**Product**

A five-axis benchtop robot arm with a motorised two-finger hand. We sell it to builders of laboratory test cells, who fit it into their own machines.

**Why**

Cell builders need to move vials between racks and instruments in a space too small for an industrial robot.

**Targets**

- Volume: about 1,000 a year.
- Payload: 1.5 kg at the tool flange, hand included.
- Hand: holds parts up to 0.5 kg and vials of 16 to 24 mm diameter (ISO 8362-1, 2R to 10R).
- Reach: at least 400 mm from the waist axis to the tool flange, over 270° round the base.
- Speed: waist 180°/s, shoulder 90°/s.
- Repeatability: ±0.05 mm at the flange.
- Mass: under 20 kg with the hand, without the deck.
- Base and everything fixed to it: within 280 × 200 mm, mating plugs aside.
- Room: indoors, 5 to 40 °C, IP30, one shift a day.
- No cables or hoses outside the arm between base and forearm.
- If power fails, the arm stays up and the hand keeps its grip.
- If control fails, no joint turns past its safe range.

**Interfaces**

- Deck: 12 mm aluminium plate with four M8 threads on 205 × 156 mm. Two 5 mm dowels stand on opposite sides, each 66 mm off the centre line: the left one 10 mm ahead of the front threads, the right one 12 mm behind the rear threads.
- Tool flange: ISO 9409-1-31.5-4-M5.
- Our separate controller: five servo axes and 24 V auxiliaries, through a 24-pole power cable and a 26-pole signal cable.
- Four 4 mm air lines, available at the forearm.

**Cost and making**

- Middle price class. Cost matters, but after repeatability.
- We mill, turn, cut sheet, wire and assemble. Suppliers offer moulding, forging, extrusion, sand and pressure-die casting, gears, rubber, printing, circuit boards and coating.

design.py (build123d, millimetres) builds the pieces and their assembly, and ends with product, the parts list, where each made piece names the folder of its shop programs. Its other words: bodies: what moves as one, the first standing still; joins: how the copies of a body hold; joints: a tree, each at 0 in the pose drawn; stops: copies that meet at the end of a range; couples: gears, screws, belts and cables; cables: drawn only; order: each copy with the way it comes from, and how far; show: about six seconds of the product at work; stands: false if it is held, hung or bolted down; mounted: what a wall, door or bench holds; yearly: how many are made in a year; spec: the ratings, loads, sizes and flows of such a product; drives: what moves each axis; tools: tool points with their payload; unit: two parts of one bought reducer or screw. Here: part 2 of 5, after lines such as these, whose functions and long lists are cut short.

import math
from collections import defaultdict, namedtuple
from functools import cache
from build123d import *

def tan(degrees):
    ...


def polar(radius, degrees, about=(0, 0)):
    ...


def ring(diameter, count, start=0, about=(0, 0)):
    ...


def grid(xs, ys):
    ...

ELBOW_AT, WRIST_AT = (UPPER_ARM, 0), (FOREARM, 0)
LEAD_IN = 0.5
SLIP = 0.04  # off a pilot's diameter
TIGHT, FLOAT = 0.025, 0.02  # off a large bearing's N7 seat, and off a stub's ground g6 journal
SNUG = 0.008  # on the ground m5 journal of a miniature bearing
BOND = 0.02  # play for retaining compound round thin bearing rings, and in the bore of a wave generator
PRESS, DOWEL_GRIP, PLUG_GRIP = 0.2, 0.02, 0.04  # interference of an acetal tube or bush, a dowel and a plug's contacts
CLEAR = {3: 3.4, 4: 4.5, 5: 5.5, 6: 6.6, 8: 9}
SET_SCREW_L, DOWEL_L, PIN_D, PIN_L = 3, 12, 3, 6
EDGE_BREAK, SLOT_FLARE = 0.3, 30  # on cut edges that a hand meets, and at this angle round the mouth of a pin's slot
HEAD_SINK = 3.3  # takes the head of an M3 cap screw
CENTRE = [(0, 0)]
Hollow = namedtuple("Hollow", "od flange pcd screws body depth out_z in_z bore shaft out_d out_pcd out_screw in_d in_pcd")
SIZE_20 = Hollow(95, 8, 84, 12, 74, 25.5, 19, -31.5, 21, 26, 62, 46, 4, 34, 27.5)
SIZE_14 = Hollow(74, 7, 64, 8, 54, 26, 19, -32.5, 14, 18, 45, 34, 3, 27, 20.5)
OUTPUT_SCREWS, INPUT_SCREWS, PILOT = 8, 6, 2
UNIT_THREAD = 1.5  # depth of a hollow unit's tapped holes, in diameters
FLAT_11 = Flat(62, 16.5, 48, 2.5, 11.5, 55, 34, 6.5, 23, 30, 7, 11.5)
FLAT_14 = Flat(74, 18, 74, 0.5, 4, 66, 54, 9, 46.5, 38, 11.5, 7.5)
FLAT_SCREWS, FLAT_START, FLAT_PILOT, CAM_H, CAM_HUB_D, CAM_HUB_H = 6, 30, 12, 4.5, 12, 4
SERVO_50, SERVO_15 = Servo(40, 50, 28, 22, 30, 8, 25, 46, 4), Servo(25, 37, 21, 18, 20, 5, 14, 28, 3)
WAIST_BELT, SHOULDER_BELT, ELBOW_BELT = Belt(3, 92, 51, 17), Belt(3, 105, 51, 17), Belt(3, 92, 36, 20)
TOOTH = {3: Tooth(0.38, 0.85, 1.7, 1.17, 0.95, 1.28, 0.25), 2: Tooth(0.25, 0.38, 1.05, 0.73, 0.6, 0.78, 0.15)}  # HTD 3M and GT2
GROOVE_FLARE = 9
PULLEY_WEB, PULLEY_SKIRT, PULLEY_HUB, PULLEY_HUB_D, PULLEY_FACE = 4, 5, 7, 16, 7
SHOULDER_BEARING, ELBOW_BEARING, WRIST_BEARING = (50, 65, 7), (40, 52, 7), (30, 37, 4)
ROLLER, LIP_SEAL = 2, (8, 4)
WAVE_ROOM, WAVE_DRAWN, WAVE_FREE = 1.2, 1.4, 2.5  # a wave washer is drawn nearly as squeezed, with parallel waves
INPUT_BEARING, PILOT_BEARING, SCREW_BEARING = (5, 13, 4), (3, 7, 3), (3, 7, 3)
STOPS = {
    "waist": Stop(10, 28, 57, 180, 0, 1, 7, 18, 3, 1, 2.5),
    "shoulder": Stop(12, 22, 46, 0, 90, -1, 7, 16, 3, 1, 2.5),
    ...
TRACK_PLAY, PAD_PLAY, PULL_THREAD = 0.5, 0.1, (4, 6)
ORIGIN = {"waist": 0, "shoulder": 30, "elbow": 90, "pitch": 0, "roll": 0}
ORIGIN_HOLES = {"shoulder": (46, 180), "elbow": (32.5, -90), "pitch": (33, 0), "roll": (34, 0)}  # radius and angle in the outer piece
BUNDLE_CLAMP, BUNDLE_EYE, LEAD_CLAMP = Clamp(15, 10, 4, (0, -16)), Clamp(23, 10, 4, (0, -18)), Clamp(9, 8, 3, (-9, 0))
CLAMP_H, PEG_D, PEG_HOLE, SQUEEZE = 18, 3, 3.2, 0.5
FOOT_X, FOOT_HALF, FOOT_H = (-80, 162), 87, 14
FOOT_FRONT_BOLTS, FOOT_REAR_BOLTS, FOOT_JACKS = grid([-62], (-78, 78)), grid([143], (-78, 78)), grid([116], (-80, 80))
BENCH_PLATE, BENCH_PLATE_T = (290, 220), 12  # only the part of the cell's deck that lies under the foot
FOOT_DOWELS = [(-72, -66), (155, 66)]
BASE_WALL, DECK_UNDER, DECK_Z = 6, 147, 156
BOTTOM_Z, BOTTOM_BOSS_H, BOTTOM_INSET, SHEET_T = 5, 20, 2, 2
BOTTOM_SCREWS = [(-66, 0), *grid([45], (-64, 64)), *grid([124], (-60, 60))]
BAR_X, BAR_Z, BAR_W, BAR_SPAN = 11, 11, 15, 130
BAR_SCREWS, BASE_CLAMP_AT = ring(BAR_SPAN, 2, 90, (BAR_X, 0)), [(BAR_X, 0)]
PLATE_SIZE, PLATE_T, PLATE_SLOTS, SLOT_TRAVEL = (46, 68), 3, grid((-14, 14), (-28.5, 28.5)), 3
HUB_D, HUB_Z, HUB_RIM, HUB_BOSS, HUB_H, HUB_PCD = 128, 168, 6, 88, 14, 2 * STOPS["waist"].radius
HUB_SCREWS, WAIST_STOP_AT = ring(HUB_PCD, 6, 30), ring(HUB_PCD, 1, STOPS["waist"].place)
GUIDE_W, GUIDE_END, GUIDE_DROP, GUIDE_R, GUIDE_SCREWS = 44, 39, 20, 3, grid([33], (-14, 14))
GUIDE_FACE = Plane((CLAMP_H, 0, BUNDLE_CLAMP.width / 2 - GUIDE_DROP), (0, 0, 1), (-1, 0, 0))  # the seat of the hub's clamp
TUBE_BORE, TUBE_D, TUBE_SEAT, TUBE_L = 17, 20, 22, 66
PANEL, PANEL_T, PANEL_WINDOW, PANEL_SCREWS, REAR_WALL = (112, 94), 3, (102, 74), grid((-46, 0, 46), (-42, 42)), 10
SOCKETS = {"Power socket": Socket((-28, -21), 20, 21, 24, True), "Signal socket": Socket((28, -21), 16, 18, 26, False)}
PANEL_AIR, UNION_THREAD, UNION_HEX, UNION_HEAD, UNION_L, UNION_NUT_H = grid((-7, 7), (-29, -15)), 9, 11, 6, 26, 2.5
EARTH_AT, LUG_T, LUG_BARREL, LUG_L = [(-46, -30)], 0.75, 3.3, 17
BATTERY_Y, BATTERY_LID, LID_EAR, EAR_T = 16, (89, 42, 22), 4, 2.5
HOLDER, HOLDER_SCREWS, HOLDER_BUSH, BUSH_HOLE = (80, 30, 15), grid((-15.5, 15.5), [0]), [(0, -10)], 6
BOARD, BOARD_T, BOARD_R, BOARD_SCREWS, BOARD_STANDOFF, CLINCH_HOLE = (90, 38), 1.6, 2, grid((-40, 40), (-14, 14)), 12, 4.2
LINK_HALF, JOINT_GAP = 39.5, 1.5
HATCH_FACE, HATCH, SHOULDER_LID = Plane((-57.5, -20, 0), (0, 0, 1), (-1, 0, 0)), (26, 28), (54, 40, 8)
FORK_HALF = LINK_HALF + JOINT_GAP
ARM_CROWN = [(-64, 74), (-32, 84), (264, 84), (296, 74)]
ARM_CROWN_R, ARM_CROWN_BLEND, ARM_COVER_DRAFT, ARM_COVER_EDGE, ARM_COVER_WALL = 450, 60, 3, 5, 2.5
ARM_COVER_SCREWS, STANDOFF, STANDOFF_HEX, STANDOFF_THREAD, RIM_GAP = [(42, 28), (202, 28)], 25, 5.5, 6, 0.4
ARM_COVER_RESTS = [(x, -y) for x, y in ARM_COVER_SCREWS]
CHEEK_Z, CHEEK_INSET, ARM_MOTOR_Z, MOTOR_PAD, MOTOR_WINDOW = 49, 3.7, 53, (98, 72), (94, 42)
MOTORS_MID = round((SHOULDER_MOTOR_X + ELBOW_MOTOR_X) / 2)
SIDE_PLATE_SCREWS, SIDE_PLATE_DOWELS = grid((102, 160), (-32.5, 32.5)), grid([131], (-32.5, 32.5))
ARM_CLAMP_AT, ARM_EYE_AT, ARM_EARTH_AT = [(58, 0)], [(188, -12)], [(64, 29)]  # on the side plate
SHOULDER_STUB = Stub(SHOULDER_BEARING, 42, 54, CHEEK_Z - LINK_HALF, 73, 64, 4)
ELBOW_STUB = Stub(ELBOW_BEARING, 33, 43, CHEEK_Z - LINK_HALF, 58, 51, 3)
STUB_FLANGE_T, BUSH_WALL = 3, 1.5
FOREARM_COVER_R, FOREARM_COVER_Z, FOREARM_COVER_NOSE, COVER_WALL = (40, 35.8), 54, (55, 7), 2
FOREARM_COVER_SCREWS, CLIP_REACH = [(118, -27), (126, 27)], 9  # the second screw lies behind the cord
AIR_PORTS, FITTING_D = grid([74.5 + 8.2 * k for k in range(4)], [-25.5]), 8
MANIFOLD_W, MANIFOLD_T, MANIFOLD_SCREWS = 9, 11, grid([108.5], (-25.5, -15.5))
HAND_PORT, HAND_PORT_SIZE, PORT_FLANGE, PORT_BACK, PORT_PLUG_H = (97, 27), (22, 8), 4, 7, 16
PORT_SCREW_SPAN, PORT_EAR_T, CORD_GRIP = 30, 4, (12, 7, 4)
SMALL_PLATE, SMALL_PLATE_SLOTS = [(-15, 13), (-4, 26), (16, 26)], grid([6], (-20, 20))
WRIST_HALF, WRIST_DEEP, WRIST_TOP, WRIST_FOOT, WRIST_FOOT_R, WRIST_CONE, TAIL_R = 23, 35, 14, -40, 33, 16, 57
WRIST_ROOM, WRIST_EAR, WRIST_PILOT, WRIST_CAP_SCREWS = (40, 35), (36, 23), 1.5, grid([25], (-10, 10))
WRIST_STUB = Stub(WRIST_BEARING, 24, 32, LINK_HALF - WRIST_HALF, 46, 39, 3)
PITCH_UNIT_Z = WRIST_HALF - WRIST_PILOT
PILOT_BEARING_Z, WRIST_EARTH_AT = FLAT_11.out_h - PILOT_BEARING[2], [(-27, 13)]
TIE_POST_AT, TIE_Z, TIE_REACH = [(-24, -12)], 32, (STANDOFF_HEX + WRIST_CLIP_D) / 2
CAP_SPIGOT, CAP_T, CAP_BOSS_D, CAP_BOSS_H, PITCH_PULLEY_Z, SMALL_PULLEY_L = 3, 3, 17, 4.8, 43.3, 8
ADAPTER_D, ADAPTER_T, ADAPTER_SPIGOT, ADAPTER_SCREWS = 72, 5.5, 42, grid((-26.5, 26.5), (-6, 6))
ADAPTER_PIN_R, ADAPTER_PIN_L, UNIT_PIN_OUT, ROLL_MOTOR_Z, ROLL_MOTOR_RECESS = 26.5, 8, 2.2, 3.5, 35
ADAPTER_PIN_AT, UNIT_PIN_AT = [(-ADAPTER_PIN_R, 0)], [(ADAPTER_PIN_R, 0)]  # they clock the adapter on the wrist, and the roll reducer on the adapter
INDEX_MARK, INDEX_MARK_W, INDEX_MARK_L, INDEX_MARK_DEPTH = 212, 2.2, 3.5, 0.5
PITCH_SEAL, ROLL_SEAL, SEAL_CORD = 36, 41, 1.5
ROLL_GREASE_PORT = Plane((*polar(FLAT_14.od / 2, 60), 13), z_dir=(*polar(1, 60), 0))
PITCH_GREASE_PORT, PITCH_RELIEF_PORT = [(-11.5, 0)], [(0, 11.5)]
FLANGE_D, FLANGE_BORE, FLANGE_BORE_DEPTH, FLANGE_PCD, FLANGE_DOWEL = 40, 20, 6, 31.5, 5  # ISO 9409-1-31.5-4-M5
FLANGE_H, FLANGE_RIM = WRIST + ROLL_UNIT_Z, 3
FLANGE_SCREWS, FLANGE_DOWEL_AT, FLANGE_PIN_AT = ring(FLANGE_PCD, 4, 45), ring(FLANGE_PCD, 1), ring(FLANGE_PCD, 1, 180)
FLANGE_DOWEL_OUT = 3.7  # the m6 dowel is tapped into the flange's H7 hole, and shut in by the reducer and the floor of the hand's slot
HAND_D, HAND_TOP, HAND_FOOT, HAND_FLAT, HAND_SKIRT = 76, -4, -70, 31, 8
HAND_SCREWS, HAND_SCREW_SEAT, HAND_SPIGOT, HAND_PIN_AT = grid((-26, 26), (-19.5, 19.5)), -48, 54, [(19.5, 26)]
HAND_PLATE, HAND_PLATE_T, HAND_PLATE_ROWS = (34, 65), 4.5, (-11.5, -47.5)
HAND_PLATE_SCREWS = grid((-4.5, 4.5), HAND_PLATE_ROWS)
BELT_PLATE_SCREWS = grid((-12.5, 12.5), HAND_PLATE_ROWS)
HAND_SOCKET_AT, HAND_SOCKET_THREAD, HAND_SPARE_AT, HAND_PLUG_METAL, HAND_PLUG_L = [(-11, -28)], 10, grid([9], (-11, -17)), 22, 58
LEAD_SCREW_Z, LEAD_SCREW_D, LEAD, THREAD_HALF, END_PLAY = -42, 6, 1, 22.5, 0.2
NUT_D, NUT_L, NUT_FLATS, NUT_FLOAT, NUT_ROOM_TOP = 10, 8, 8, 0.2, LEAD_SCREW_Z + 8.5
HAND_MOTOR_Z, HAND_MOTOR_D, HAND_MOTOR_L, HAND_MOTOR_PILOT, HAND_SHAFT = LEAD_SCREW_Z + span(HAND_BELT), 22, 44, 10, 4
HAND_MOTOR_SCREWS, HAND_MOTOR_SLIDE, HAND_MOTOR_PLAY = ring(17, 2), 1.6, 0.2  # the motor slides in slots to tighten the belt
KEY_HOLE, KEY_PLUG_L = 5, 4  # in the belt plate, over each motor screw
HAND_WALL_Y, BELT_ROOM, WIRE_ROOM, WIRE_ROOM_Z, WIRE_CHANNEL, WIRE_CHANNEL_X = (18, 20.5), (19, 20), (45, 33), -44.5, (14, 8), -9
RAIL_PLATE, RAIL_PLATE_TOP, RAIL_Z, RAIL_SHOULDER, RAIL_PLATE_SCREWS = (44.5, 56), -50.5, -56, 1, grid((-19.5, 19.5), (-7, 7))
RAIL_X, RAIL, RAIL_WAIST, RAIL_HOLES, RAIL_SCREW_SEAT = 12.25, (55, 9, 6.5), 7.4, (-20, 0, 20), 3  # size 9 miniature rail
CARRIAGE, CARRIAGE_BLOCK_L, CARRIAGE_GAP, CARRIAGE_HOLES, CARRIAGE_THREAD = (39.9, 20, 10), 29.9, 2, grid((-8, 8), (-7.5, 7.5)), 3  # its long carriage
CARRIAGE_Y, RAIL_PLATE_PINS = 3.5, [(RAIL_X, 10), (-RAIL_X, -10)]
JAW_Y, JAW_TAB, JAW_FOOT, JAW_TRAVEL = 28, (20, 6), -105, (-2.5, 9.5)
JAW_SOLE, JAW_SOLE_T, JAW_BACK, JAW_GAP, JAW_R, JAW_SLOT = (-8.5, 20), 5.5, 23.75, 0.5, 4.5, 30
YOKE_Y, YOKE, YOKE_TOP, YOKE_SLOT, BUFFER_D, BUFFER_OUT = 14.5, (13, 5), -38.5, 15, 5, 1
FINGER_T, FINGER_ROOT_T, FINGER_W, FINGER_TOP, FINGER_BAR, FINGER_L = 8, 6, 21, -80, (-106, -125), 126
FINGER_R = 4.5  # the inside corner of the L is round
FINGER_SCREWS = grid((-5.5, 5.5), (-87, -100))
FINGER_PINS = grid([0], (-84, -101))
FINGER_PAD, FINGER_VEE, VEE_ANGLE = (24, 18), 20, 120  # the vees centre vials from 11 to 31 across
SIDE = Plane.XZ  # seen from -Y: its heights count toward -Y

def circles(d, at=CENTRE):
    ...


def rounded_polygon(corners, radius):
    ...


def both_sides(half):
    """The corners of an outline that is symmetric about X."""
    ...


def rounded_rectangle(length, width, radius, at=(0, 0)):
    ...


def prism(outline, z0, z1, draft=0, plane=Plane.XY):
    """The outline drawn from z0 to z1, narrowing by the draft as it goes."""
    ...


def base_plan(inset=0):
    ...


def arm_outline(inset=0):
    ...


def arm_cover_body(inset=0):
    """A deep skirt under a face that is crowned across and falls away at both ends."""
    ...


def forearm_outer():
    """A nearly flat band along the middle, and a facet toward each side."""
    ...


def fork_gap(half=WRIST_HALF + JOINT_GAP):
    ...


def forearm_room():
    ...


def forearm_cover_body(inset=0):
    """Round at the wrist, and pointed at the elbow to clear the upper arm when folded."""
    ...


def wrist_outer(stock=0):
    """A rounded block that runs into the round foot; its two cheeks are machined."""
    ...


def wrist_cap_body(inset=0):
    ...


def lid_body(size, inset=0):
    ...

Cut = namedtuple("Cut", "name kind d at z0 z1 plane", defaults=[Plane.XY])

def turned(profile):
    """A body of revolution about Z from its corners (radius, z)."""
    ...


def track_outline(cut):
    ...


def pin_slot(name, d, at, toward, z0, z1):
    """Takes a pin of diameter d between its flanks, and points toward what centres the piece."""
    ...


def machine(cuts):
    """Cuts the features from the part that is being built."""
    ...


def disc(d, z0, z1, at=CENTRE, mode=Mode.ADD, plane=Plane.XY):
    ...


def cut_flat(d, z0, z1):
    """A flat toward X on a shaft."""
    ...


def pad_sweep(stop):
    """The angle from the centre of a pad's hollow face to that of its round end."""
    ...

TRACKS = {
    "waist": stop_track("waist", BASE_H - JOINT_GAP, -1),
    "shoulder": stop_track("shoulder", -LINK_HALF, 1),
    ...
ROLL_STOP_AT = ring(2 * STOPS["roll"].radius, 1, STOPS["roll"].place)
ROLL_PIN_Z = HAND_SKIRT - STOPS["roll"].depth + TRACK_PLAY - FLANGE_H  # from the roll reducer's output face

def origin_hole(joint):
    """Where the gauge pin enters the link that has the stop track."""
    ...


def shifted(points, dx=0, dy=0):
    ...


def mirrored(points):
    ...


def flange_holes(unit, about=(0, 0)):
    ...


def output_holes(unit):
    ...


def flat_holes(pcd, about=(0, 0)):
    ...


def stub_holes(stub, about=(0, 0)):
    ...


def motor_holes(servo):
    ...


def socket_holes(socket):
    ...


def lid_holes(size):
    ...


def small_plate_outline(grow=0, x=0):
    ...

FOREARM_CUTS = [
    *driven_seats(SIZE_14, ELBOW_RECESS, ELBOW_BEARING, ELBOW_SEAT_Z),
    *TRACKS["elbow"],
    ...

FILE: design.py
def make_forearm():
    with BuildPart() as forearm:
        add(forearm_outer())
        add(fork_gap(), mode=Mode.SUBTRACT)
        add(forearm_room(), mode=Mode.SUBTRACT)
        machine(FOREARM_CUTS)
    return forearm.part


WRIST_CUTS = [
    *(Cut("cap seat", "pocket", 12, rounded_rectangle(30, 70, 6.5, (side * (WRIST_EAR[0] / 2 + 15), 0)), WRIST_EAR[1], WRIST_TOP) for side in (-1, 1)),
    Cut("motor room, upper half", "pocket", 12, rounded_rectangle(*WRIST_ROOM, 6.5), WRIST_EAR[1], -16),
    Cut("cap standoffs and tie post", "tap", 3, WRIST_CAP_SCREWS + TIE_POST_AT, WRIST_TOP, WRIST_TOP - 7),
    Cut("adapter pilot", "seat", ADAPTER_SPIGOT, CENTRE, WRIST_FOOT, WRIST_FOOT + PILOT + 0.5),
    Cut("motor room, lower half", "pocket", 12, rounded_rectangle(*WRIST_ROOM, 6.5), WRIST_FOOT, -15),
    Cut("adapter screws", "tap", 3, ADAPTER_SCREWS, WRIST_FOOT, WRIST_FOOT + 7),
    Cut("output pilot", "seat", FLAT_11.out_d, CENTRE, -WRIST_HALF, -PITCH_UNIT_Z, SIDE),
    Cut("output screws", "drill", CLEAR[3], flat_holes(FLAT_11.out_pcd), -PITCH_UNIT_Z, -WRIST_ROOM[1] / 2, SIDE),
    Cut("bearing seat", "seat", WRIST_BEARING[1] + BOND, CENTRE, WRIST_HALF, WRIST_HALF - WRIST_BEARING[2], SIDE),
    Cut("bearing shoulder", "sink", WRIST_BEARING[1] - 2.5, CENTRE, WRIST_HALF - WRIST_BEARING[2], 14, SIDE),
    *TRACKS["pitch"],
    Cut("origin pin hole", "ream", PIN_D, origin_hole("pitch"), WRIST_HALF, WRIST_ROOM[1] / 2 - 0.3, SIDE),
    Cut("adapter pin", "ream", PIN_D, ADAPTER_PIN_AT, WRIST_FOOT, WRIST_FOOT + 4),
    Cut("earth screw", "tap", 4, WRIST_EARTH_AT, WRIST_TOP, WRIST_TOP - 8),
]


def make_wrist_housing():
    with BuildPart() as housing:
        add(wrist_outer())
        Box(4 * WRIST_DEEP, 2 * WRIST_HALF, 4 * TAIL_R, mode=Mode.INTERSECT)
        machine(WRIST_CUTS)
    return housing.part


# ---- Moulded covers: an outer body, the room inside it, bosses in that room, and openings formed from outside
Shell = namedtuple("Shell", "outer room bosses openings")


def screw_wells(at, floor, top, wall):
    """Bosses and openings that sink a screw head down to a standoff."""
    return [prism(circles(10.4, at), floor, top, -2)], [prism(circles(7, at), floor + wall, top + 1, -2), prism(circles(CLEAR[3], at), floor, top, -1)]


def arm_cover_shell():
    """Screwed to two standoffs along one edge; two hollow bosses rest on standoffs along the other."""
    floor, top = CHEEK_Z + STANDOFF, ARM_CROWN[1][1]
    bosses, openings = screw_wells(ARM_COVER_SCREWS, floor, top, ARM_COVER_WALL)
    rests = prism(circles(6, ARM_COVER_RESTS), floor, top, -1) - prism(circles(3, ARM_COVER_RESTS), floor, top, 1)
    return Shell(arm_cover_body(), arm_cover_body(ARM_COVER_WALL), [*bosses, rests], openings)


def belt_cover_shell():
    bosses = prism(circles(6.4, FOREARM_COVER_SCREWS), LINK_HALF, FOREARM_COVER_Z, -1)
    holes = prism(circles(CLEAR[3], FOREARM_COVER_SCREWS), LINK_HALF, FOREARM_COVER_Z + 1, -0.6)
    return Shell(forearm_cover_body(), forearm_cover_body(COVER_WALL), [bosses], [holes])


def service_cover_shell():
    """The belt cover's shape, with a slot that lifts off over the air fittings and a window and two holes for the hand socket."""
    plain, wide = belt_cover_shell(), FITTING_D + 0.8
    (first, y), (last, _) = AIR_PORTS[0], AIR_PORTS[-1]
    outlines = rounded_rectangle(last - first + wide, wide, FITTING_D / 2, ((first + last) / 2, y)), rounded_rectangle(*HAND_PORT_SIZE, 1, HAND_PORT)
    outlines += (circles(CLEAR[3], ring(PORT_SCREW_SPAN, 2, 0, HAND_PORT)),)
    return plain._replace(openings=[*plain.openings, *(prism(outline, FOREARM_COVER_Z - COVER_WALL, FOREARM_COVER_Z + 1, -1) for outline in outlines)])


def wrist_cap_shell():
    with BuildSketch() as notch:
        with Locations((0, WRIST_TOP)):
            Trapezoid(WRIST_EAR[0] + 2, WRIST_EAR[1] + 0.4 - WRIST_TOP, 86, align=(Align.CENTER, Align.MIN))
    ears = prism(notch.sketch, -WRIST_HALF - 4, WRIST_HALF + 4, plane=SIDE) & prism(rounded_rectangle(50, 2 * WRIST_HALF + 6, 2), WRIST_TOP, TAIL_R, 4)
    return Shell(wrist_cap_body(), wrist_cap_body(COVER_WALL) + ears, *screw_wells(WRIST_CAP_SCREWS, WRIST_TOP + STANDOFF, TAIL_R, COVER_WALL))


def lid_shell(size):
    ears = prism(rounded_rectangle(size[0] + 4 * LID_EAR + 1, 14, 4), 0, EAR_T, 3)
    return Shell(lid_body(size) + ears, lid_body(size, COVER_WALL), [], [prism(circles(CLEAR[3], lid_holes(size)), 0, EAR_T + 1, -1)])


def moulding(shell):
    with BuildPart() as hollow:
        add(shell.room)
        for boss in shell.bosses:
            add(boss, mode=Mode.SUBTRACT)
    with BuildPart() as cover:
        add(shell.outer)
        add(hollow.part, mode=Mode.SUBTRACT)
        for opening in shell.openings:
            add(opening, mode=Mode.SUBTRACT)
    return cover.part


def make_arm_cover():
    return moulding(arm_cover_shell())


def make_forearm_belt_cover():
    return moulding(belt_cover_shell())


def make_forearm_service_cover():
    return moulding(service_cover_shell())


def make_wrist_cap():
    return moulding(wrist_cap_shell())


def make_shoulder_cover():
    return moulding(lid_shell(SHOULDER_LID))


def make_battery_cover():
    return moulding(lid_shell(BATTERY_LID))


# ---- Plates: a laser-cut blank, then its machined features


def plate(blank, thickness, cuts=(), edge=0):
    with BuildPart() as part:
        extrude(blank, thickness, dir=(0, 0, 1))
        if edge:
            chamfer([e for face in part.faces().filter_by(Plane.XY) for e in face.outer_wire().edges()], edge)
        machine(cuts)
    return part.part


def side_plate_blank():
    with BuildSketch() as blank:
        add(arm_outline(CHEEK_INSET))
        add(rounded_rectangle(*MOTOR_WINDOW, 4.5, (MOTORS_MID, 0)), mode=Mode.SUBTRACT)
        add(circles(SHOULDER_STUB.pilot - 3), mode=Mode.SUBTRACT)
        add(circles(ELBOW_STUB.pilot - 3, [ELBOW_AT]), mode=Mode.SUBTRACT)
    return blank.sketch


SIDE_PLATE_T = CHEEK_Z - FORK_HALF
ARM_STOPS_AT = {joint: [polar(STOPS[joint].radius, STOPS[joint].place, axis)] for joint, axis in (("shoulder", (0, 0)), ("elbow", ELBOW_AT))}
SIDE_PLATE_CUTS = [
    Cut("shoulder stub bore", "seat", SHOULDER_STUB.pilot, CENTRE, SIDE_PLATE_T, -0.5),
    Cut("elbow stub bore", "seat", ELBOW_STUB.pilot, [ELBOW_AT], SIDE_PLATE_T, -0.5),
    Cut("frame screws", "drill", CLEAR[5], SIDE_PLATE_SCREWS, SIDE_PLATE_T, 0),
    Cut("dowels", "ream", FLANGE_DOWEL + DOWEL_GRIP, SIDE_PLATE_DOWELS, SIDE_PLATE_T, -0.3),
    *(Cut(f"{joint} stop pin", "ream", STOPS[joint].d - DOWEL_GRIP, at, SIDE_PLATE_T, -0.3) for joint, at in ARM_STOPS_AT.items()),
    Cut("stub and earth", "tap through", 4, stub_holes(SHOULDER_STUB) + ARM_EARTH_AT, SIDE_PLATE_T, 0),
    Cut("clamp and eye", "tap through", 4, shifted(ARM_CLAMP_AT, *BUNDLE_CLAMP.foot) + shifted(ARM_EYE_AT, *BUNDLE_EYE.foot), SIDE_PLATE_T, 0),
    Cut("their pegs", "drill", PEG_HOLE, ARM_CLAMP_AT + ARM_EYE_AT, SIDE_PLATE_T, 0),
    Cut("origin pin holes", "ream", PIN_D, mirrored([polar(*ORIGIN_HOLES["shoulder"]), polar(*ORIGIN_HOLES["elbow"], ELBOW_AT)]), SIDE_PLATE_T, -0.3),
    Cut("stub and standoffs", "tap through", 3, stub_holes(ELBOW_STUB, ELBOW_AT) + ARM_COVER_SCREWS + ARM_COVER_RESTS, SIDE_PLATE_T, 0),
]


def make_side_plate():
    return plate(side_plate_blank(), SIDE_PLATE_T, SIDE_PLATE_CUTS, EDGE_BREAK)


def slotted_blank(outline, servo, slots):
    """The slots let the motor slide to tighten its belt."""
    with BuildSketch() as blank:
        add(outline)
        Circle(servo.pilot / 2 + 0.3, mode=Mode.SUBTRACT)
        add(circles(CLEAR[servo.screw], motor_holes(servo)), mode=Mode.SUBTRACT)
        with Locations(*slots):
            SlotCenterToCenter(SLOT_TRAVEL, CLEAR[servo.screw], mode=Mode.SUBTRACT)
    return blank.sketch


def motor_plate_blank():
    return slotted_blank(rounded_rectangle(*PLATE_SIZE, 3), SERVO_50, PLATE_SLOTS)


def wrist_motor_plate_blank():
    return slotted_blank(small_plate_outline(), SERVO_15, SMALL_PLATE_SLOTS)


def make_motor_plate():
    return plate(motor_plate_blank(), PLATE_T)


def make_wrist_motor_plate():
    return plate(wrist_motor_plate_blank(), SHEET_T)


def clamp_bar_blank():
    """Spans the base above its bottom plate, so that the harness stays clamped when that comes off."""
    with BuildSketch() as blank:
        with Locations((BAR_X, 0)):
            SlotCenterToCenter(BAR_SPAN, BAR_W, rotation=90)
        add(circles(CLEAR[4], BAR_SCREWS + shifted(BASE_CLAMP_AT, *BUNDLE_CLAMP.foot)), mode=Mode.SUBTRACT)
        add(circles(PEG_HOLE, BASE_CLAMP_AT), mode=Mode.SUBTRACT)
    return blank.sketch


def make_clamp_bar():
    return plate(clamp_bar_blank(), PLATE_T)


def stop_pad_outline(joint):
    """Fills the end of its track. Its hollow face fits the pin, which stands on the X axis."""
    stop, track = STOPS[joint], TRACKS[joint][0]
    with BuildSketch() as outline:
        add(track_outline(track._replace(d=track.d - PAD_PLAY, at=((0, 0), stop.radius, 0, pad_sweep(stop)))))
        add(circles(stop.d, [(stop.radius, 0)]), mode=Mode.SUBTRACT)
        split(bisect_by=Plane.XZ.offset(-stop.d / 3), keep=Keep.BOTTOM)
    return outline.sketch


def stop_pad(joint):
    return plate(stop_pad_outline(joint), STOPS[joint].pad_t)


def make_waist_stop_pad():
    return stop_pad("waist")


def make_shoulder_stop_pad():
    return stop_pad("shoulder")


def make_elbow_stop_pad():
    return stop_pad("elbow")


def make_pitch_stop_pad():
    return stop_pad("pitch")


def make_roll_stop_pad():
    return stop_pad("roll")


def bottom_plate_blank():
    with BuildSketch() as blank:
        add(base_plan(BOTTOM_INSET))
        add(circles(CLEAR[4], BOTTOM_SCREWS), mode=Mode.SUBTRACT)
    return blank.sketch


def make_bottom_plate():
    return plate(bottom_plate_blank(), SHEET_T)


def connector_panel_blank():
    with BuildSketch() as blank:
        RectangleRounded(*PANEL, 6)
        add(circles(CLEAR[4], PANEL_SCREWS), mode=Mode.SUBTRACT)
        add(circles(UNION_THREAD + 0.6, PANEL_AIR), mode=Mode.SUBTRACT)
        for socket in SOCKETS.values():
            add(circles(socket.hole, [socket.at]), mode=Mode.SUBTRACT)
        add(circles(BUSH_HOLE, shifted(HOLDER_BUSH, 0, BATTERY_Y)), mode=Mode.SUBTRACT)
    return blank.sketch


SOCKET_FIXINGS = [hole for socket in SOCKETS.values() for hole in shifted(socket_holes(socket), *socket.at)]
PANEL_CUTS = [
    Cut("sockets, holder and cover", "tap through", 3, SOCKET_FIXINGS + shifted(HOLDER_SCREWS + lid_holes(BATTERY_LID), 0, BATTERY_Y), PANEL_T, 0),
    Cut("earth stud", "tap through", 4, EARTH_AT, PANEL_T, 0),
    Cut("board standoffs", "drill", CLINCH_HOLE, shifted(BOARD_SCREWS, 0, BATTERY_Y), PANEL_T, 0),
]


def make_connector_panel():
    return plate(connector_panel_blank(), PANEL_T, PANEL_CUTS)


def make_harness_guide():
    """An angle on two standoffs. Its leg hangs down beside the waist axis and carries the hub's clamp."""
    inner, outer = (CLAMP_H + SHEET_T, 0), (CLAMP_H, SHEET_T)
    with BuildPart() as guide:
        with BuildSketch(SIDE) as section:
            Polygon(inner, (GUIDE_END, 0), (GUIDE_END, SHEET_T), outer, (outer[0], -GUIDE_DROP), (inner[0], -GUIDE_DROP), align=None)
            fillet(section.vertices().sort_by_distance((*inner, 0))[0], SHEET_T)
            fillet(section.vertices().sort_by_distance((*outer, 0))[0], 2 * SHEET_T)
        extrude(amount=GUIDE_W / 2, both=True)
        fillet(guide.edges().group_by(SortBy.LENGTH)[0], GUIDE_R)
        disc(CLEAR[3], 0, SHEET_T, GUIDE_SCREWS, Mode.SUBTRACT)
        disc(CLEAR[BUNDLE_CLAMP.screw], 0, -SHEET_T, [BUNDLE_CLAMP.foot], Mode.SUBTRACT, GUIDE_FACE)
        disc(PEG_HOLE, 0, -SHEET_T, CENTRE, Mode.SUBTRACT, GUIDE_FACE)
    return guide.part


def bench_plate_blank():
    return rounded_rectangle(*BENCH_PLATE, 5, (sum(FOOT_X) / 2, 0))


BENCH_PLATE_CUTS = [
    Cut("foot bolts", "tap through", 8, FOOT_FRONT_BOLTS + FOOT_REAR_BOLTS, BENCH_PLATE_T, 0),
    Cut("foot dowels", "ream", FLANGE_DOWEL - DOWEL_GRIP, FOOT_DOWELS, BENCH_PLATE_T, BENCH_PLATE_T - DOWEL_L / 2),
]


def make_bench_plate():
    return plate(bench_plate_blank(), BENCH_PLATE_T, BENCH_PLATE_CUTS, EDGE_BREAK)


def manifold_outline():
    """A bar over the harness window, with a foot that is screwed to the fork's cheek."""
    (first, y), (last, toe), half = AIR_PORTS[0], MANIFOLD_SCREWS[1], MANIFOLD_W / 2
    corners = [(first - half, y - half), (last + half, y - half), (last + half, toe + half), (last - half, toe + half), (last - half, y + half), (first - half, y + half)]
    return rounded_polygon(corners, half - 0.2)


MANIFOLD_CUTS = [
    Cut("air ports", "tap through", 5, AIR_PORTS, MANIFOLD_T, 0),
    Cut("screw heads", "sink", 6, MANIFOLD_SCREWS, MANIFOLD_T, MANIFOLD_T - HEAD_SINK),
    Cut("screws", "drill", CLEAR[3], MANIFOLD_SCREWS, MANIFOLD_T - HEAD_SINK, 0),
]


def make_air_manifold():
    return plate(manifold_outline(), MANIFOLD_T, MANIFOLD_CUTS)


def make_encoder_board():
    return plate(rounded_rectangle(*BOARD, BOARD_R), BOARD_T, [Cut("screws", "drill", 3.2, BOARD_SCREWS, BOARD_T, 0)])


# ---- Turned pieces: outside and bore as corners (diameter, z), with z rising
Turned = namedtuple("Turned", "outside bore cuts", defaults=[(), ()])


def turning(piece):
    (_, low), (_, high) = piece.outside[0], piece.outside[-1]
    with BuildPart() as part:
        add(turned([(0, low), *((d / 2, z) for d, z in piece.outside), (0, high)]))
        if piece.bore:
            add(turned([(0, piece.bore[0][1]), *((d / 2, z) for d, z in piece.bore), (0, piece.bore[-1][1])]), mode=Mode.SUBTRACT)
        machine(piece.cuts)
    return part.part


def land(d, z0, z1, first=0, last=0):
    """One diameter from z0 to z1, with a chamfer at its first and last end; in a bore the chamfers are negative."""
    return [(d - 2 * first, z0)] * bool(first) + [(d, z0 + abs(first)), (d, z1 - abs(last))] + [(d - 2 * last, z1)] * bool(last)


HUB_FACE = DECK_Z + SIZE_20.out_z - HUB_Z
WAIST_HUB = Turned(
    land(HUB_D - 4 * SLIP, 0, HUB_RIM, LEAD_IN, LEAD_IN) + land(HUB_BOSS, HUB_RIM, HUB_H, 0, 1),
    land(SIZE_20.body + 3, 0, HUB_FACE - PILOT, -LEAD_IN) + land(SIZE_20.out_d, HUB_FACE - PILOT, HUB_FACE, -LEAD_IN)
    + land(SIZE_20.shaft + 4, HUB_FACE, HUB_FACE + 2) + land(TUBE_SEAT, HUB_FACE + 2, HUB_H, 0, -LEAD_IN),
    [
        Cut("output screws", "drill", CLEAR[4], output_holes(SIZE_20), HUB_H, HUB_FACE),
        Cut("shoulder screws", "drill", CLEAR[5], HUB_SCREWS, HUB_RIM, 0),
        Cut("harness guide standoffs", "tap through", 3, GUIDE_SCREWS, HUB_H, 0),
        Cut("stop pin", "ream", STOPS["waist"].d - DOWEL_GRIP, WAIST_STOP_AT, HUB_RIM, -0.3),
    ],
)
CABLE_TUBE = Turned(
    land(TUBE_D, -TUBE_L, -5) + land(TUBE_SEAT + PRESS, -5, 0, LEAD_IN) + land(TUBE_SEAT + 2.5, 0, 2),
    land(TUBE_BORE, -TUBE_L, 2, -1, -1),
)


def make_waist_hub():
    return turning(WAIST_HUB)


def make_cable_tube():
    return turning(CABLE_TUBE)


def stub_piece(stub):
    """Flange on z = 0, a pilot through the cheek, and a journal on which the bearing floats against a wave washer."""
    journal, _, width = stub.bearing
    tip, root = -stub.reach - width, WAVE_ROOM - stub.reach
    return Turned(
        land(journal - FLOAT, tip, root, LEAD_IN) + land(stub.pilot - SLIP, root, 0, 0.3) + land(stub.flange, 0, STUB_FLANGE_T, 0, 0.3),
        land(stub.bore, tip, STUB_FLANGE_T, -1, -1),
        [Cut("screws", "drill", CLEAR[stub.screw], stub_holes(stub), STUB_FLANGE_T, 0)],
    )


def make_shoulder_stub():
    return turning(stub_piece(SHOULDER_STUB))


def make_elbow_stub():
    return turning(stub_piece(ELBOW_STUB))


def make_wrist_stub():
    return turning(stub_piece(WRIST_STUB))

def bush_piece(stub):
    """Lines a stub's bore from end to end, so that the leads touch no steel. Its collar lies on the stub's flange."""
    tip, top = -stub.reach - stub.bearing[2], STUB_FLANGE_T + BUSH_WALL
    return Turned(
        land(stub.bore + PRESS, tip, STUB_FLANGE_T, 0.3) + land(stub.bore + 2 * BUSH_WALL, STUB_FLANGE_T, top, 0, LEAD_IN),
        land(stub.bore - 2 * BUSH_WALL, tip, top, -0.8, -BUSH_WALL),
    )


def make_shoulder_bush():
    return turning(bush_piece(SHOULDER_STUB))


def make_elbow_bush():
    return turning(bush_piece(ELBOW_STUB))


def make_wrist_bush():
    return turning(bush_piece(WRIST_STUB))


def tip_diameter(teeth, pitch):
    return round(teeth * pitch / math.pi - 2 * TOOTH[pitch].land, 2)


def toothed_outline(teeth, pitch):
    """Round-bottomed grooves, deeper than the belt's teeth, with flared flanks and rounded tips."""
    tooth, tip = TOOTH[pitch], tip_diameter(teeth, pitch) / 2
    root = tip - tooth.depth
    flank = polar(tooth.groove_r, 90 + GROOVE_FLARE, (root + tooth.groove_r, 0))
    corners = both_sides([flank, polar(tooth.depth, GROOVE_FLARE, flank)])
    with BuildSketch() as groove:
        with BuildLine():
            Polyline(*corners)
            ThreePointArc(corners[-1], (root, 0), corners[0])
        make_face()
    with BuildSketch() as outline:
        Circle(tip)
        with PolarLocations(0, teeth):
            add(groove.sketch, mode=Mode.SUBTRACT)
        fillet([v for v in outline.vertices() if math.hypot(v.X, v.Y) > tip - 0.01], tooth.tip_r)
    return outline.sketch


def pulley_piece(unit, belt):
    """The blank of a toothed cup over the reducer's input end; the motor pulley's flanges guide the belt."""
    tip, face = tip_diameter(belt.driven, belt.pitch), PULLEY_SKIRT - PULLEY_FACE
    return Turned(
        land(math.floor(tip - 3), -PULLEY_WEB, face) + land(tip, face, PULLEY_SKIRT),
        land(unit.bore, -PULLEY_WEB, 0) + land(unit.in_d, 0, PULLEY_SKIRT, 0, -LEAD_IN),
        [Cut("screws", "drill", CLEAR[3], ring(unit.in_pcd, INPUT_SCREWS), 0, -PULLEY_WEB)],
    )


def toothed_cup(unit, belt):
    with BuildPart() as cup:
        add(turning(pulley_piece(unit, belt)))
        add(prism(toothed_outline(belt.driven, belt.pitch), -PULLEY_WEB, PULLEY_SKIRT), mode=Mode.INTERSECT)
    return cup.part


def make_reducer_pulley():
    return toothed_cup(SIZE_20, SHOULDER_BELT)


def make_elbow_pulley():
    return toothed_cup(SIZE_14, ELBOW_BELT)


def seal_groove(bore):
    return Cut("O-ring groove", "track", 1.4 * SEAL_CORD, ((0, 0), (bore + SEAL_CORD) / 2, 0, 360), 0, 0.8 * SEAL_CORD)


# The pitch input shaft runs in a bearing on each side of the wave generator: one in the cap, under the pulley, and one in the reducer's output.
INPUT_CAP = Turned(
    land(FLAT_11.mouth - SLIP, -CAP_SPIGOT, 0, LEAD_IN) + land(FLAT_11.od, 0, CAP_T, 0, 0.3) + land(CAP_BOSS_D, CAP_T, CAP_BOSS_H, 0, 0.3),
    land(CAM_HUB_D + 3, -CAP_SPIGOT, 0) + land(INPUT_BEARING[1] + BOND, 0, INPUT_BEARING[2], -0.3) + land(INPUT_BEARING[1] - 1.5, INPUT_BEARING[2], CAP_BOSS_H),
    [seal_groove(PITCH_SEAL), Cut("screws", "drill", CLEAR[3], flat_holes(FLAT_11.pcd), 0, CAP_T), Cut("grease ports", "tap through", 3, PITCH_GREASE_PORT + PITCH_RELIEF_PORT, -CAP_SPIGOT, CAP_T)],
)
CAP_Z = PITCH_UNIT_Z + FLAT_11.length
SHAFT_TIP, SHAFT_CAM, SHAFT_COLLAR = (z - FLAT_11.length for z in (PILOT_BEARING_Z, FLAT_11.cam_z, FLAT_11.hub_z + CAM_HUB_H))
SHAFT_END, SHAFT_JOURNALS = PITCH_PULLEY_Z + SMALL_PULLEY_L - CAP_Z, (PILOT_BEARING[0] - FLOAT / 2, SERVO_15.shaft, SERVO_15.shaft + SNUG)
INPUT_SHAFT = Turned(
    land(SHAFT_JOURNALS[0], SHAFT_TIP, SHAFT_CAM, LEAD_IN) + land(SHAFT_JOURNALS[1], SHAFT_CAM, SHAFT_COLLAR, 0.3)
    + land(7, SHAFT_COLLAR, 0) + land(SHAFT_JOURNALS[2], 0, SHAFT_END, 0, 0.3)
)
SHAFT_FLATS = [(SHAFT_CAM - 1, SHAFT_COLLAR), (SHAFT_END - 6.5, SHAFT_END + 1)]


def make_input_cap():
    return turning(INPUT_CAP)


def make_input_shaft():
    with BuildPart() as shaft:
        add(turning(INPUT_SHAFT))
        for ends in SHAFT_FLATS:
            cut_flat(SERVO_15.shaft, *ends)
    return shaft.part


# The motor's flange and screws lie inside the O-ring; they are set in liquid gasket, which is not drawn
MOTOR_ADAPTER = Turned(
    land(FLAT_14.mouth - SLIP, -WRIST_PILOT, 0, 0.3) + land(ADAPTER_D, 0, ADAPTER_T, 0, LEAD_IN) + land(ADAPTER_SPIGOT - SLIP, ADAPTER_T, ADAPTER_T + PILOT, 0, LEAD_IN),
    land(SERVO_15.pilot, -WRIST_PILOT, ROLL_MOTOR_Z, 0, -0.3) + land(ROLL_MOTOR_RECESS, ROLL_MOTOR_Z, ADAPTER_T + PILOT, 0, -LEAD_IN),
    [
        seal_groove(ROLL_SEAL),
        Cut("index mark", "pocket", 1.5, Rot(0, 0, INDEX_MARK) * rounded_rectangle(4, INDEX_MARK_W, 1.05, (ADAPTER_D / 2 - INDEX_MARK_DEPTH + 2, 0)), 0, INDEX_MARK_L),
        Cut("pin", "ream", PIN_D - DOWEL_GRIP, ADAPTER_PIN_AT, 0, ADAPTER_T + 0.3),
        pin_slot("reducer pin slot", PIN_D, *UNIT_PIN_AT, *CENTRE, 0, UNIT_PIN_OUT + 0.3),
        Cut("motor screw heads", "sink", 6, motor_holes(SERVO_15), -WRIST_PILOT, ROLL_MOTOR_Z - PILOT),
        Cut("motor screws", "drill", CLEAR[3], motor_holes(SERVO_15), ROLL_MOTOR_Z - PILOT, ROLL_MOTOR_Z),
        Cut("wrist screw heads", "sink", 6, ADAPTER_SCREWS, 0, HEAD_SINK),
        Cut("wrist screws", "drill", CLEAR[3], ADAPTER_SCREWS, HEAD_SINK, ADAPTER_T),
        Cut("reducer screws", "tap through", 3, flat_holes(FLAT_14.pcd), 0, ADAPTER_T),
    ],
)
TOOL_FLANGE = Turned(
    land(FLANGE_D - SLIP / 2, 0, FLANGE_H - FLANGE_RIM, LEAD_IN) + land(FLAT_14.out_d, FLANGE_H - FLANGE_RIM, FLANGE_H, 0.3) + land(FLAT_PILOT - SLIP, FLANGE_H, FLANGE_H + PILOT, 0, LEAD_IN),
    (),
    [
        Cut("centring bore", "seat", FLANGE_BORE, CENTRE, 0, FLANGE_BORE_DEPTH),
        Cut("tool screws", "tap through", 5, FLANGE_SCREWS, 0, FLANGE_H),
        Cut("dowel", "ream", FLANGE_DOWEL, FLANGE_DOWEL_AT, 0, FLANGE_H + 0.3),
        Cut("output pin", "ream", PIN_D - DOWEL_GRIP, FLANGE_PIN_AT, FLANGE_H, FLANGE_H - PIN_L / 2),
        Cut("output screws", "drill", CLEAR[3], flat_holes(FLAT_14.out_pcd), FLANGE_H - FLANGE_RIM, FLANGE_H),
    ],
)
HAND_ADAPTER = Turned(
    land(HAND_SPIGOT - SLIP, HAND_TOP - PILOT, HAND_TOP, LEAD_IN) + land(HAND_D, HAND_TOP, HAND_SKIRT, LEAD_IN, LEAD_IN),
    land(FLANGE_BORE, HAND_TOP - PILOT, 0) + land(FLANGE_D, 0, PILOT, 0, -LEAD_IN) + land(FLAT_14.out_d + 2, PILOT, HAND_SKIRT),
    [
        Cut("flange screws", "drill", CLEAR[5], FLANGE_SCREWS, HAND_TOP - PILOT, 0),
        pin_slot("dowel slot", FLANGE_DOWEL, *FLANGE_DOWEL_AT, *CENTRE, 0, -FLANGE_DOWEL_OUT - 0.3),
        *TRACKS["roll"],
        Cut("body screws", "tap through", 4, HAND_SCREWS, HAND_TOP, HAND_SKIRT - STOPS["roll"].depth),  # they open into the track's floor
        Cut("body pin", "ream", PIN_D - DOWEL_GRIP, HAND_PIN_AT, HAND_TOP, HAND_TOP + PIN_L / 2),
        Cut("origin pin hole", "ream", PIN_D, [polar(*ORIGIN_HOLES["roll"])], HAND_TOP, HAND_SKIRT + 0.3),
    ],
)


def make_motor_adapter():
    return turning(MOTOR_ADAPTER)


def make_tool_flange():
    return turning(TOOL_FLANGE)


def make_hand_adapter():
    return turning(HAND_ADAPTER)


# ---- Hand

HAND_MOTOR_AT, LEAD_SCREW_AT, SOLE_Z = [(0, HAND_MOTOR_Z)], [(0, LEAD_SCREW_Z)], RAIL_Z - CARRIAGE[2]
HAND_MOTOR_FIXINGS = shifted(HAND_MOTOR_SCREWS, 0, HAND_MOTOR_Z)


def motor_slot(width, at=HAND_MOTOR_AT[0]):
    with BuildSketch() as slot:
        with Locations(at):
            SlotCenterToCenter(HAND_MOTOR_SLIDE, width, rotation=90)
    return slot.sketch


HAND_BODY = Turned(
    land(HAND_D, HAND_FOOT, HAND_TOP, 1, LEAD_IN),
    (),
    [
        Cut("adapter pilot", "seat", HAND_SPIGOT, CENTRE, HAND_TOP, HAND_TOP - PILOT - 0.5),
        Cut("adapter pin", "ream", PIN_D, HAND_PIN_AT, HAND_TOP, HAND_TOP - PIN_L / 2 - 0.5),
        Cut("wire room", "pocket", 14, rounded_rectangle(*WIRE_ROOM, 7.5), HAND_TOP - PILOT - 0.5, WIRE_ROOM_Z),
        Cut("guide room", "pocket", 8, rounded_rectangle(2 * (JAW_BACK + JAW_GAP), RAIL_PLATE[1] + 1, 4.5), HAND_FOOT, RAIL_PLATE_TOP),
        Cut("jaw slot", "pocket", 14, rounded_rectangle(JAW_SLOT, HAND_D + 20, 7.5), HAND_FOOT, SOLE_Z + JAW_GAP),
        Cut("nut room", "pocket", 8, rounded_rectangle(YOKE_SLOT, 2 * THREAD_HALF, 4.5), RAIL_PLATE_TOP, NUT_ROOM_TOP),
        Cut("rail plate screws", "drill", CLEAR[3], RAIL_PLATE_SCREWS, RAIL_PLATE_TOP, WIRE_ROOM_Z),
        Cut("rail plate pin", "ream", PIN_D, RAIL_PLATE_PINS[1:], RAIL_PLATE_TOP, WIRE_ROOM_Z + 0.3),
        pin_slot("rail plate pin slot", PIN_D, *RAIL_PLATE_PINS, RAIL_PLATE_TOP, RAIL_PLATE_TOP + PIN_L / 2 + 0.3),
        Cut("adapter screw heads", "sink", 7.5, HAND_SCREWS, HAND_FOOT, HAND_SCREW_SEAT),
        Cut("adapter screws, lower part", "drill", CLEAR[4], HAND_SCREWS, HAND_SCREW_SEAT, NUT_ROOM_TOP),
        Cut("adapter screws, upper part", "drill", CLEAR[4], HAND_SCREWS, HAND_TOP, NUT_ROOM_TOP),
        Cut("motor room", "pocket", 14, motor_slot(HAND_MOTOR_D + HAND_MOTOR_PLAY), HAND_FLAT, -HAND_WALL_Y[0], SIDE),
        Cut("wire channel", "pocket", 6, rounded_rectangle(*WIRE_CHANNEL, 3.5, (WIRE_CHANNEL_X, HAND_MOTOR_Z)), HAND_FLAT, WIRE_ROOM[1] / 2 - 1, SIDE),
        Cut("lead screw", "drill", LEAD_SCREW_D + 1, LEAD_SCREW_AT, HAND_FLAT, THREAD_HALF - 1, SIDE),
        Cut("plate screws", "tap", 3, HAND_PLATE_SCREWS[::2], HAND_FLAT, HAND_FLAT - 6.3, SIDE),
        Cut("lower plate screws", "tap through", 3, HAND_PLATE_SCREWS[1::2], HAND_FLAT, THREAD_HALF - 1.5, SIDE),
        Cut("pulley room", "sink", HAND_MOTOR_D + 2, HAND_MOTOR_AT, -HAND_FLAT, -HAND_WALL_Y[1], SIDE),
        Cut("belt room", "pocket", 8, rounded_rectangle(BELT_ROOM[0], BELT_ROOM[1] + 10, 4.5, (0, LEAD_SCREW_Z + 5)), -HAND_FLAT, -HAND_WALL_Y[1], SIDE),
        Cut("motor pilot", "pocket", 8, motor_slot(HAND_MOTOR_PILOT + HAND_MOTOR_PLAY), -HAND_WALL_Y[1], 0.3 - HAND_WALL_Y[0], SIDE),
        *(Cut("motor screw", "pocket", 2.5, motor_slot(CLEAR[3], at), -HAND_WALL_Y[1], 0.3 - HAND_WALL_Y[0], SIDE) for at in HAND_MOTOR_FIXINGS),
        Cut("belt plate screws", "tap", 3, BELT_PLATE_SCREWS, -HAND_FLAT, 6.3 - HAND_FLAT, SIDE),
        Cut("cord socket", "tap through", HAND_SOCKET_THREAD, HAND_SOCKET_AT, -HAND_FLAT, 14 - HAND_FLAT, Plane.YZ),
        Cut("spare threads for a cord clip", "tap through", 3, HAND_SPARE_AT, -HAND_FLAT, 9 - HAND_FLAT, Plane.YZ),
    ],
)


def make_hand_body():
    with BuildPart() as body:
        add(turning(HAND_BODY))
        Box(2 * HAND_FLAT, 2 * HAND_FLAT, 4 * HAND_D, mode=Mode.INTERSECT)
    return body.part


def hand_plate_outline():
    return rounded_rectangle(*HAND_PLATE, 2, (0, (HAND_TOP + HAND_FOOT) / 2))


HAND_PLATE_SEAT = HAND_PLATE_T - 1.7


def hand_plate_cuts(screws):
    return [
        Cut("bearing seat", "seat", SCREW_BEARING[1] + BOND, LEAD_SCREW_AT, 0, SCREW_BEARING[2]),
        Cut("inner ring relief", "sink", 5.5, LEAD_SCREW_AT, SCREW_BEARING[2], SCREW_BEARING[2] + 0.4),
        Cut("screws", "drill", CLEAR[3], screws, 0, HAND_PLATE_T),
        Cut("screw heads", "sink", 6, screws, HAND_PLATE_T, HAND_PLATE_SEAT),
    ]


HAND_PLATE_CUTS = hand_plate_cuts(HAND_PLATE_SCREWS)
BELT_PLATE_CUTS = [*hand_plate_cuts(BELT_PLATE_SCREWS), Cut("key holes", "tap through", KEY_HOLE, HAND_MOTOR_FIXINGS, 0, HAND_PLATE_T)]


def make_hand_plate():
    return plate(hand_plate_outline(), HAND_PLATE_T, HAND_PLATE_CUTS)


def make_hand_belt_plate():
    return plate(hand_plate_outline(), HAND_PLATE_T, BELT_PLATE_CUTS)


def rail_plate_outline():
    return rounded_rectangle(*RAIL_PLATE, 4.5)


# A soft buffer ends each yoke's travel both ways, so that the screw never wedges.
YOKE_SHUT, YOKE_OPEN = YOKE_Y - YOKE[1] / 2 - JAW_TRAVEL[1], YOKE_Y + YOKE[1] / 2 - JAW_TRAVEL[0]
BUFFERS, RAIL_PLATE_FOOT = CENTRE + ring(2 * YOKE_OPEN + BUFFER_D, 2, 90), RAIL_Z - RAIL_SHOULDER
RAIL_PLATE_CUTS = [
    Cut("rail seats", "pocket", 12, rounded_rectangle(2 * RAIL_X + RAIL[1], RAIL_PLATE[1] + 24, 6.5), RAIL_PLATE_FOOT, RAIL_Z),
    Cut("buffers", "drill", BUFFER_D - 0.2, BUFFERS, RAIL_PLATE_FOOT, RAIL_PLATE_TOP),
    *(Cut("yoke slot", "pocket", 3, rounded_rectangle(YOKE_SLOT, YOKE_OPEN - YOKE_SHUT + 2 * BUFFER_OUT, 1.9, at), RAIL_Z, RAIL_PLATE_TOP + 0.3)
      for at in ring(YOKE_OPEN + YOKE_SHUT, 2, 90)),
    Cut("rail screws", "tap through", 3, grid((-RAIL_X, RAIL_X), RAIL_HOLES), RAIL_Z, RAIL_PLATE_TOP),
    Cut("body screws", "tap through", 3, RAIL_PLATE_SCREWS, RAIL_PLATE_FOOT, RAIL_PLATE_TOP),
    Cut("pins", "ream", PIN_D - DOWEL_GRIP, RAIL_PLATE_PINS, RAIL_Z, RAIL_PLATE_TOP + 0.3),
]


def make_rail_plate():
    with BuildPart() as part:
        add(prism(rail_plate_outline(), RAIL_PLATE_FOOT, RAIL_PLATE_TOP))
        machine(RAIL_PLATE_CUTS)
    return part.part


def jaw_outline():
    """Seen along X: a sole under the carriage, a tab down to the finger, and a blade that carries the nut's yoke up between the rails."""
    tab, under, inner, outer = JAW_Y - JAW_TAB[1], SOLE_Z - JAW_SOLE_T, YOKE_Y - YOKE[1] / 2, YOKE_Y + YOKE[1] / 2
    heel, neck, toe, throat = (tab, SOLE_Z), (outer, RAIL_PLATE_FOOT), (inner, SOLE_Z), (tab, under)
    with BuildSketch() as outline:
        Polygon((JAW_Y, JAW_FOOT), (JAW_Y, SOLE_Z), heel, neck, (outer, YOKE_TOP), (inner, YOKE_TOP), toe, (JAW_SOLE[0], SOLE_Z), (JAW_SOLE[0], under), throat, (tab, JAW_FOOT), align=None)
        fillet([outline.vertices().sort_by_distance((*corner, 0))[0] for corner in (heel, neck, toe, throat)], JAW_R)
    return outline.sketch


def jaw_step(name, low, high, x0, x1, start=0):
    """Thins the jaw from x0 to x1 between two heights, from start outward."""
    end = JAW_Y + 10
    return Cut(name, "pocket", 8, rounded_rectangle(end - start, high - low, 4.4, ((start + end) / 2, (low + high) / 2)), x0, x1, Plane.YZ)


# Each jaw keeps to its own side of the middle, but for its tab and its yoke.
JAW_FRONT, BLADE_X, TAB_TOP = -JAW_TAB[0] / 2, RAIL_X - CARRIAGE[1] / 2, SOLE_Z - JAW_SOLE_T - JAW_R
JAW_SCREWS = [(RAIL_X + across, CARRIAGE_Y + ahead) for ahead, across in CARRIAGE_HOLES]
JAW_CUTS = [
    jaw_step("yoke, back", SOLE_Z, YOKE_TOP + 6, JAW_BACK, YOKE[0] / 2),
    jaw_step("carriage shoulder", SOLE_Z, RAIL_PLATE_FOOT, YOKE[0] / 2, BLADE_X),
    jaw_step("way for the adapter screw", JAW_FOOT - 6, SOLE_Z + 6, JAW_BACK, RAIL_PLATE[0] / 2, YOKE_Y),
    jaw_step("neck", JAW_FOOT - 6, SOLE_Z + 6, JAW_BACK, JAW_SLOT / 2 - JAW_GAP, JAW_SOLE[1]),
    jaw_step("tab", JAW_FOOT - 6, FINGER_TOP, JAW_SLOT / 2 - JAW_GAP, -JAW_FRONT, YOKE_Y),
    jaw_step("yoke, front", TAB_TOP, YOKE_TOP + 6, JAW_FRONT, -YOKE[0] / 2),
    jaw_step("blade", TAB_TOP, RAIL_PLATE_FOOT, -YOKE[0] / 2, JAW_GAP - BLADE_X),
    jaw_step("sole, front", TAB_TOP, SOLE_Z + 2, JAW_FRONT, JAW_GAP / 2, JAW_SOLE[0] - 6),
    Cut("carriage screws", "drill", CLEAR[3], JAW_SCREWS, SOLE_Z - JAW_SOLE_T, SOLE_Z),
    Cut("nut slot", "pocket", 6, rounded_rectangle(NUT_FLATS + NUT_FLOAT, 20, 3.5, (0, LEAD_SCREW_Z + 3)), -YOKE_Y - YOKE[1] / 2, YOKE[1] / 2 - YOKE_Y + 0.3, SIDE),
    Cut("finger screws", "tap through", 3, FINGER_SCREWS, -JAW_Y, JAW_TAB[1] - JAW_Y, SIDE),
    Cut("finger pins", "ream", PIN_D - DOWEL_GRIP, FINGER_PINS, -JAW_Y, PIN_L / 2 - JAW_Y, SIDE),
]


def make_jaw():
    with BuildPart() as jaw:
        add(prism(jaw_outline(), JAW_FRONT, JAW_BACK, plane=Plane.YZ))
        machine(JAW_CUTS)
    return jaw.part


def finger_outline(side=1):
    half, (top, low) = FINGER_W / 2, FINGER_BAR
    with BuildSketch() as outline:
        Polygon(*[(side * x, z) for x, z in [(half, low), (half, FINGER_TOP), (-half, FINGER_TOP), (-half, top), (-FINGER_L, top), (-FINGER_L, low)][::side]], align=None)
        fillet(outline.vertices().sort_by_distance((-side * half, top, 0))[0], FINGER_R)
    return outline.sketch


FINGER_VEE_X, VEE_DEPTH = FINGER_PAD[0] / 2 - FINGER_L, FINGER_VEE / 2 / tan(VEE_ANGLE / 2)


def finger_cuts(side=1):
    """A finger's jaw face is z = 0, with the gripping pad above it."""
    return [
        Cut("relief behind the pad", "pocket", 18, rounded_rectangle(FINGER_L, 70, 9.5, (side * (FINGER_PAD[0] - FINGER_L / 2), (FINGER_TOP + FINGER_BAR[1]) / 2)), FINGER_PAD[1], 0),
        Cut("screws", "drill", CLEAR[3], FINGER_SCREWS, 0, -FINGER_ROOT_T),
        Cut("pin", "ream", PIN_D, FINGER_PINS[1:], 0, -PIN_L / 2 - 0.3),
        pin_slot("pin slot", PIN_D, *FINGER_PINS, 0, -PIN_L / 2 - 0.3),
        Cut("step above the bar", "pocket", 12, rounded_rectangle(2 * FINGER_W, 2 * FINGER_W, 6.5, (0, FINGER_BAR[0] + FINGER_W)), -FINGER_T, -FINGER_ROOT_T),
        Cut("screw heads", "sink", 6, FINGER_SCREWS, -FINGER_ROOT_T, HEAD_SINK - FINGER_ROOT_T),
    ]


def make_right_finger():
    with BuildPart() as finger:
        add(prism(finger_outline(), -FINGER_T, FINGER_PAD[1]))
        machine(finger_cuts())
        with BuildSketch(SIDE):
            with Locations((FINGER_VEE_X, FINGER_PAD[1])):
                Polygon((-FINGER_VEE / 2, 0), (0, -VEE_DEPTH), (FINGER_VEE / 2, 0), align=None)
        extrude(amount=2 * FINGER_L, mode=Mode.SUBTRACT)
    return finger.part


def make_left_finger():
    with BuildPart() as finger:
        add(make_right_finger())
        mirror(about=Plane.YZ, mode=Mode.REPLACE)
    return finger.part


# ---- Bought units


def make_roller_ring(unit, play=0):
    """The crossed rollers of a reducer's output bearing, drawn as the ring that they sweep."""
    z, size = (7, ROLLER + play) if isinstance(unit, Hollow) else (unit.out_h - 2.2, 0.7 * ROLLER + play)
    return turned(ring(2 * size, 4, 0, (unit.out_d / 2, z)))


def make_lip_seal(unit):
    r, (wide, high) = unit.shaft / 2, LIP_SEAL
    section = [(0.6, 0), (wide / 2, 0), (wide / 2, high), (wide / 2 - 1, high), (wide / 2 - 1, 1), (1.4, 1), (1.2, high), (0, high - 0.8), (0, high - 1.2)]
    return turned([(r + u, v - unit.depth) for u, v in section])


def grease_ports(unit):
    """The nipple's port, and the relief port, whose plug is out while the unit is greased. Both lie clear of the belt."""
    return [polar(unit.out_d / 2 - 0.5, angle) for angle in (180, 90)]


def make_grease_nipple():
    with BuildPart() as nipple:
        add(turned([(0, -4), (1.5, -4), (1.5, 4), (2.2, 5), (2.2, 5.8), (1.2, 7), (0, 7)]))
        hexagon(5, 0, 2.5)
    return nipple.part


def make_hollow_housing(unit):
    with BuildPart() as case:
        disc(unit.body - SLIP, -unit.depth, unit.out_z - PILOT - 1)
        chamfer(case.edges().filter_by(GeomType.CIRCLE), 0.8)
        disc(unit.od, 0, unit.flange)
        disc(3.5, 0, unit.flange, flange_holes(unit), Mode.SUBTRACT)
        disc(unit.out_d + 0.1, 2, unit.out_z, mode=Mode.SUBTRACT)
        add(make_roller_ring(unit, 0.04), mode=Mode.SUBTRACT)
        disc(unit.shaft + 0.1, -unit.depth, 2, mode=Mode.SUBTRACT)
        disc(unit.out_pcd + 5.8, -14.1, 2, mode=Mode.SUBTRACT)  # the rigid ring
        disc(unit.shaft + LIP_SEAL[0], -unit.depth, LIP_SEAL[1] - unit.depth, mode=Mode.SUBTRACT)
        disc(3, -unit.depth, 5 - unit.depth, grease_ports(unit), Mode.SUBTRACT)
        disc(2, -unit.depth, 2, grease_ports(unit), Mode.SUBTRACT)
    return case.part


def make_hollow_output(unit):
    with BuildPart() as output:
        disc(unit.out_d - SLIP, 2.1, unit.out_z)
        chamfer(output.edges().filter_by(GeomType.CIRCLE), LEAD_IN)
        add(make_roller_ring(unit, 0.04), mode=Mode.SUBTRACT)
        disc(unit.out_pcd + 5.4, -14, 2.1)  # the flexible cup
        disc(unit.out_pcd + 4.2, -14, 2.1, mode=Mode.SUBTRACT)
        disc(unit.out_screw, unit.out_z - UNIT_THREAD * unit.out_screw, unit.out_z, output_holes(unit), Mode.SUBTRACT)
        disc(unit.shaft + 0.9, 0, unit.out_z, mode=Mode.SUBTRACT)
    return output.part


def make_hollow_input(unit):
    with BuildPart() as shaft:
        disc(unit.shaft, unit.in_z, unit.out_z + 1)
        disc(unit.in_d - SLIP, unit.in_z, -unit.depth - 0.4)
        disc(unit.out_pcd + 4, -14, -7)  # wave generator
        disc(3, unit.in_z, unit.in_z + UNIT_THREAD * 3, ring(unit.in_pcd, INPUT_SCREWS), Mode.SUBTRACT)
        disc(unit.bore, unit.in_z, unit.out_z + 1, mode=Mode.SUBTRACT)
    return shaft.part


def make_flat_housing(unit):
    with BuildPart() as case:
        disc(unit.body - SLIP * (unit.body < unit.od), unit.body_z, unit.length)
        disc(unit.od, unit.flange_z, unit.length)
        chamfer(case.edges().group_by(Axis.Z)[0] + case.edges().group_by(Axis.Z)[-1], LEAD_IN)
        disc(unit.out_d + 0.1, 0, unit.out_h + 0.1, mode=Mode.SUBTRACT)
        add(make_roller_ring(unit, 0.04), mode=Mode.SUBTRACT)
        disc(unit.mouth, 0, unit.length, mode=Mode.SUBTRACT)
        disc(CLEAR[3], 0, unit.length, flat_holes(unit.pcd), Mode.SUBTRACT)
        disc(6, 0, unit.flange_z, flat_holes(unit.pcd), Mode.SUBTRACT)
        if unit is FLAT_14:
            disc(3, 0, (unit.mouth - unit.od) / 2 - 1, mode=Mode.SUBTRACT, plane=ROLL_GREASE_PORT)
            disc(PIN_D, unit.length - 4, unit.length, UNIT_PIN_AT, Mode.SUBTRACT)
            disc(PIN_D, 0, 5, [polar(ORIGIN_HOLES["roll"][0], ORIGIN_HOLES["roll"][1] + ORIGIN["roll"])], Mode.SUBTRACT)
            disc(STOPS["roll"].d - DOWEL_GRIP, 0, ROLL_PIN_Z + STOPS["roll"].length + 0.5, ROLL_STOP_AT, Mode.SUBTRACT)
    return case.part
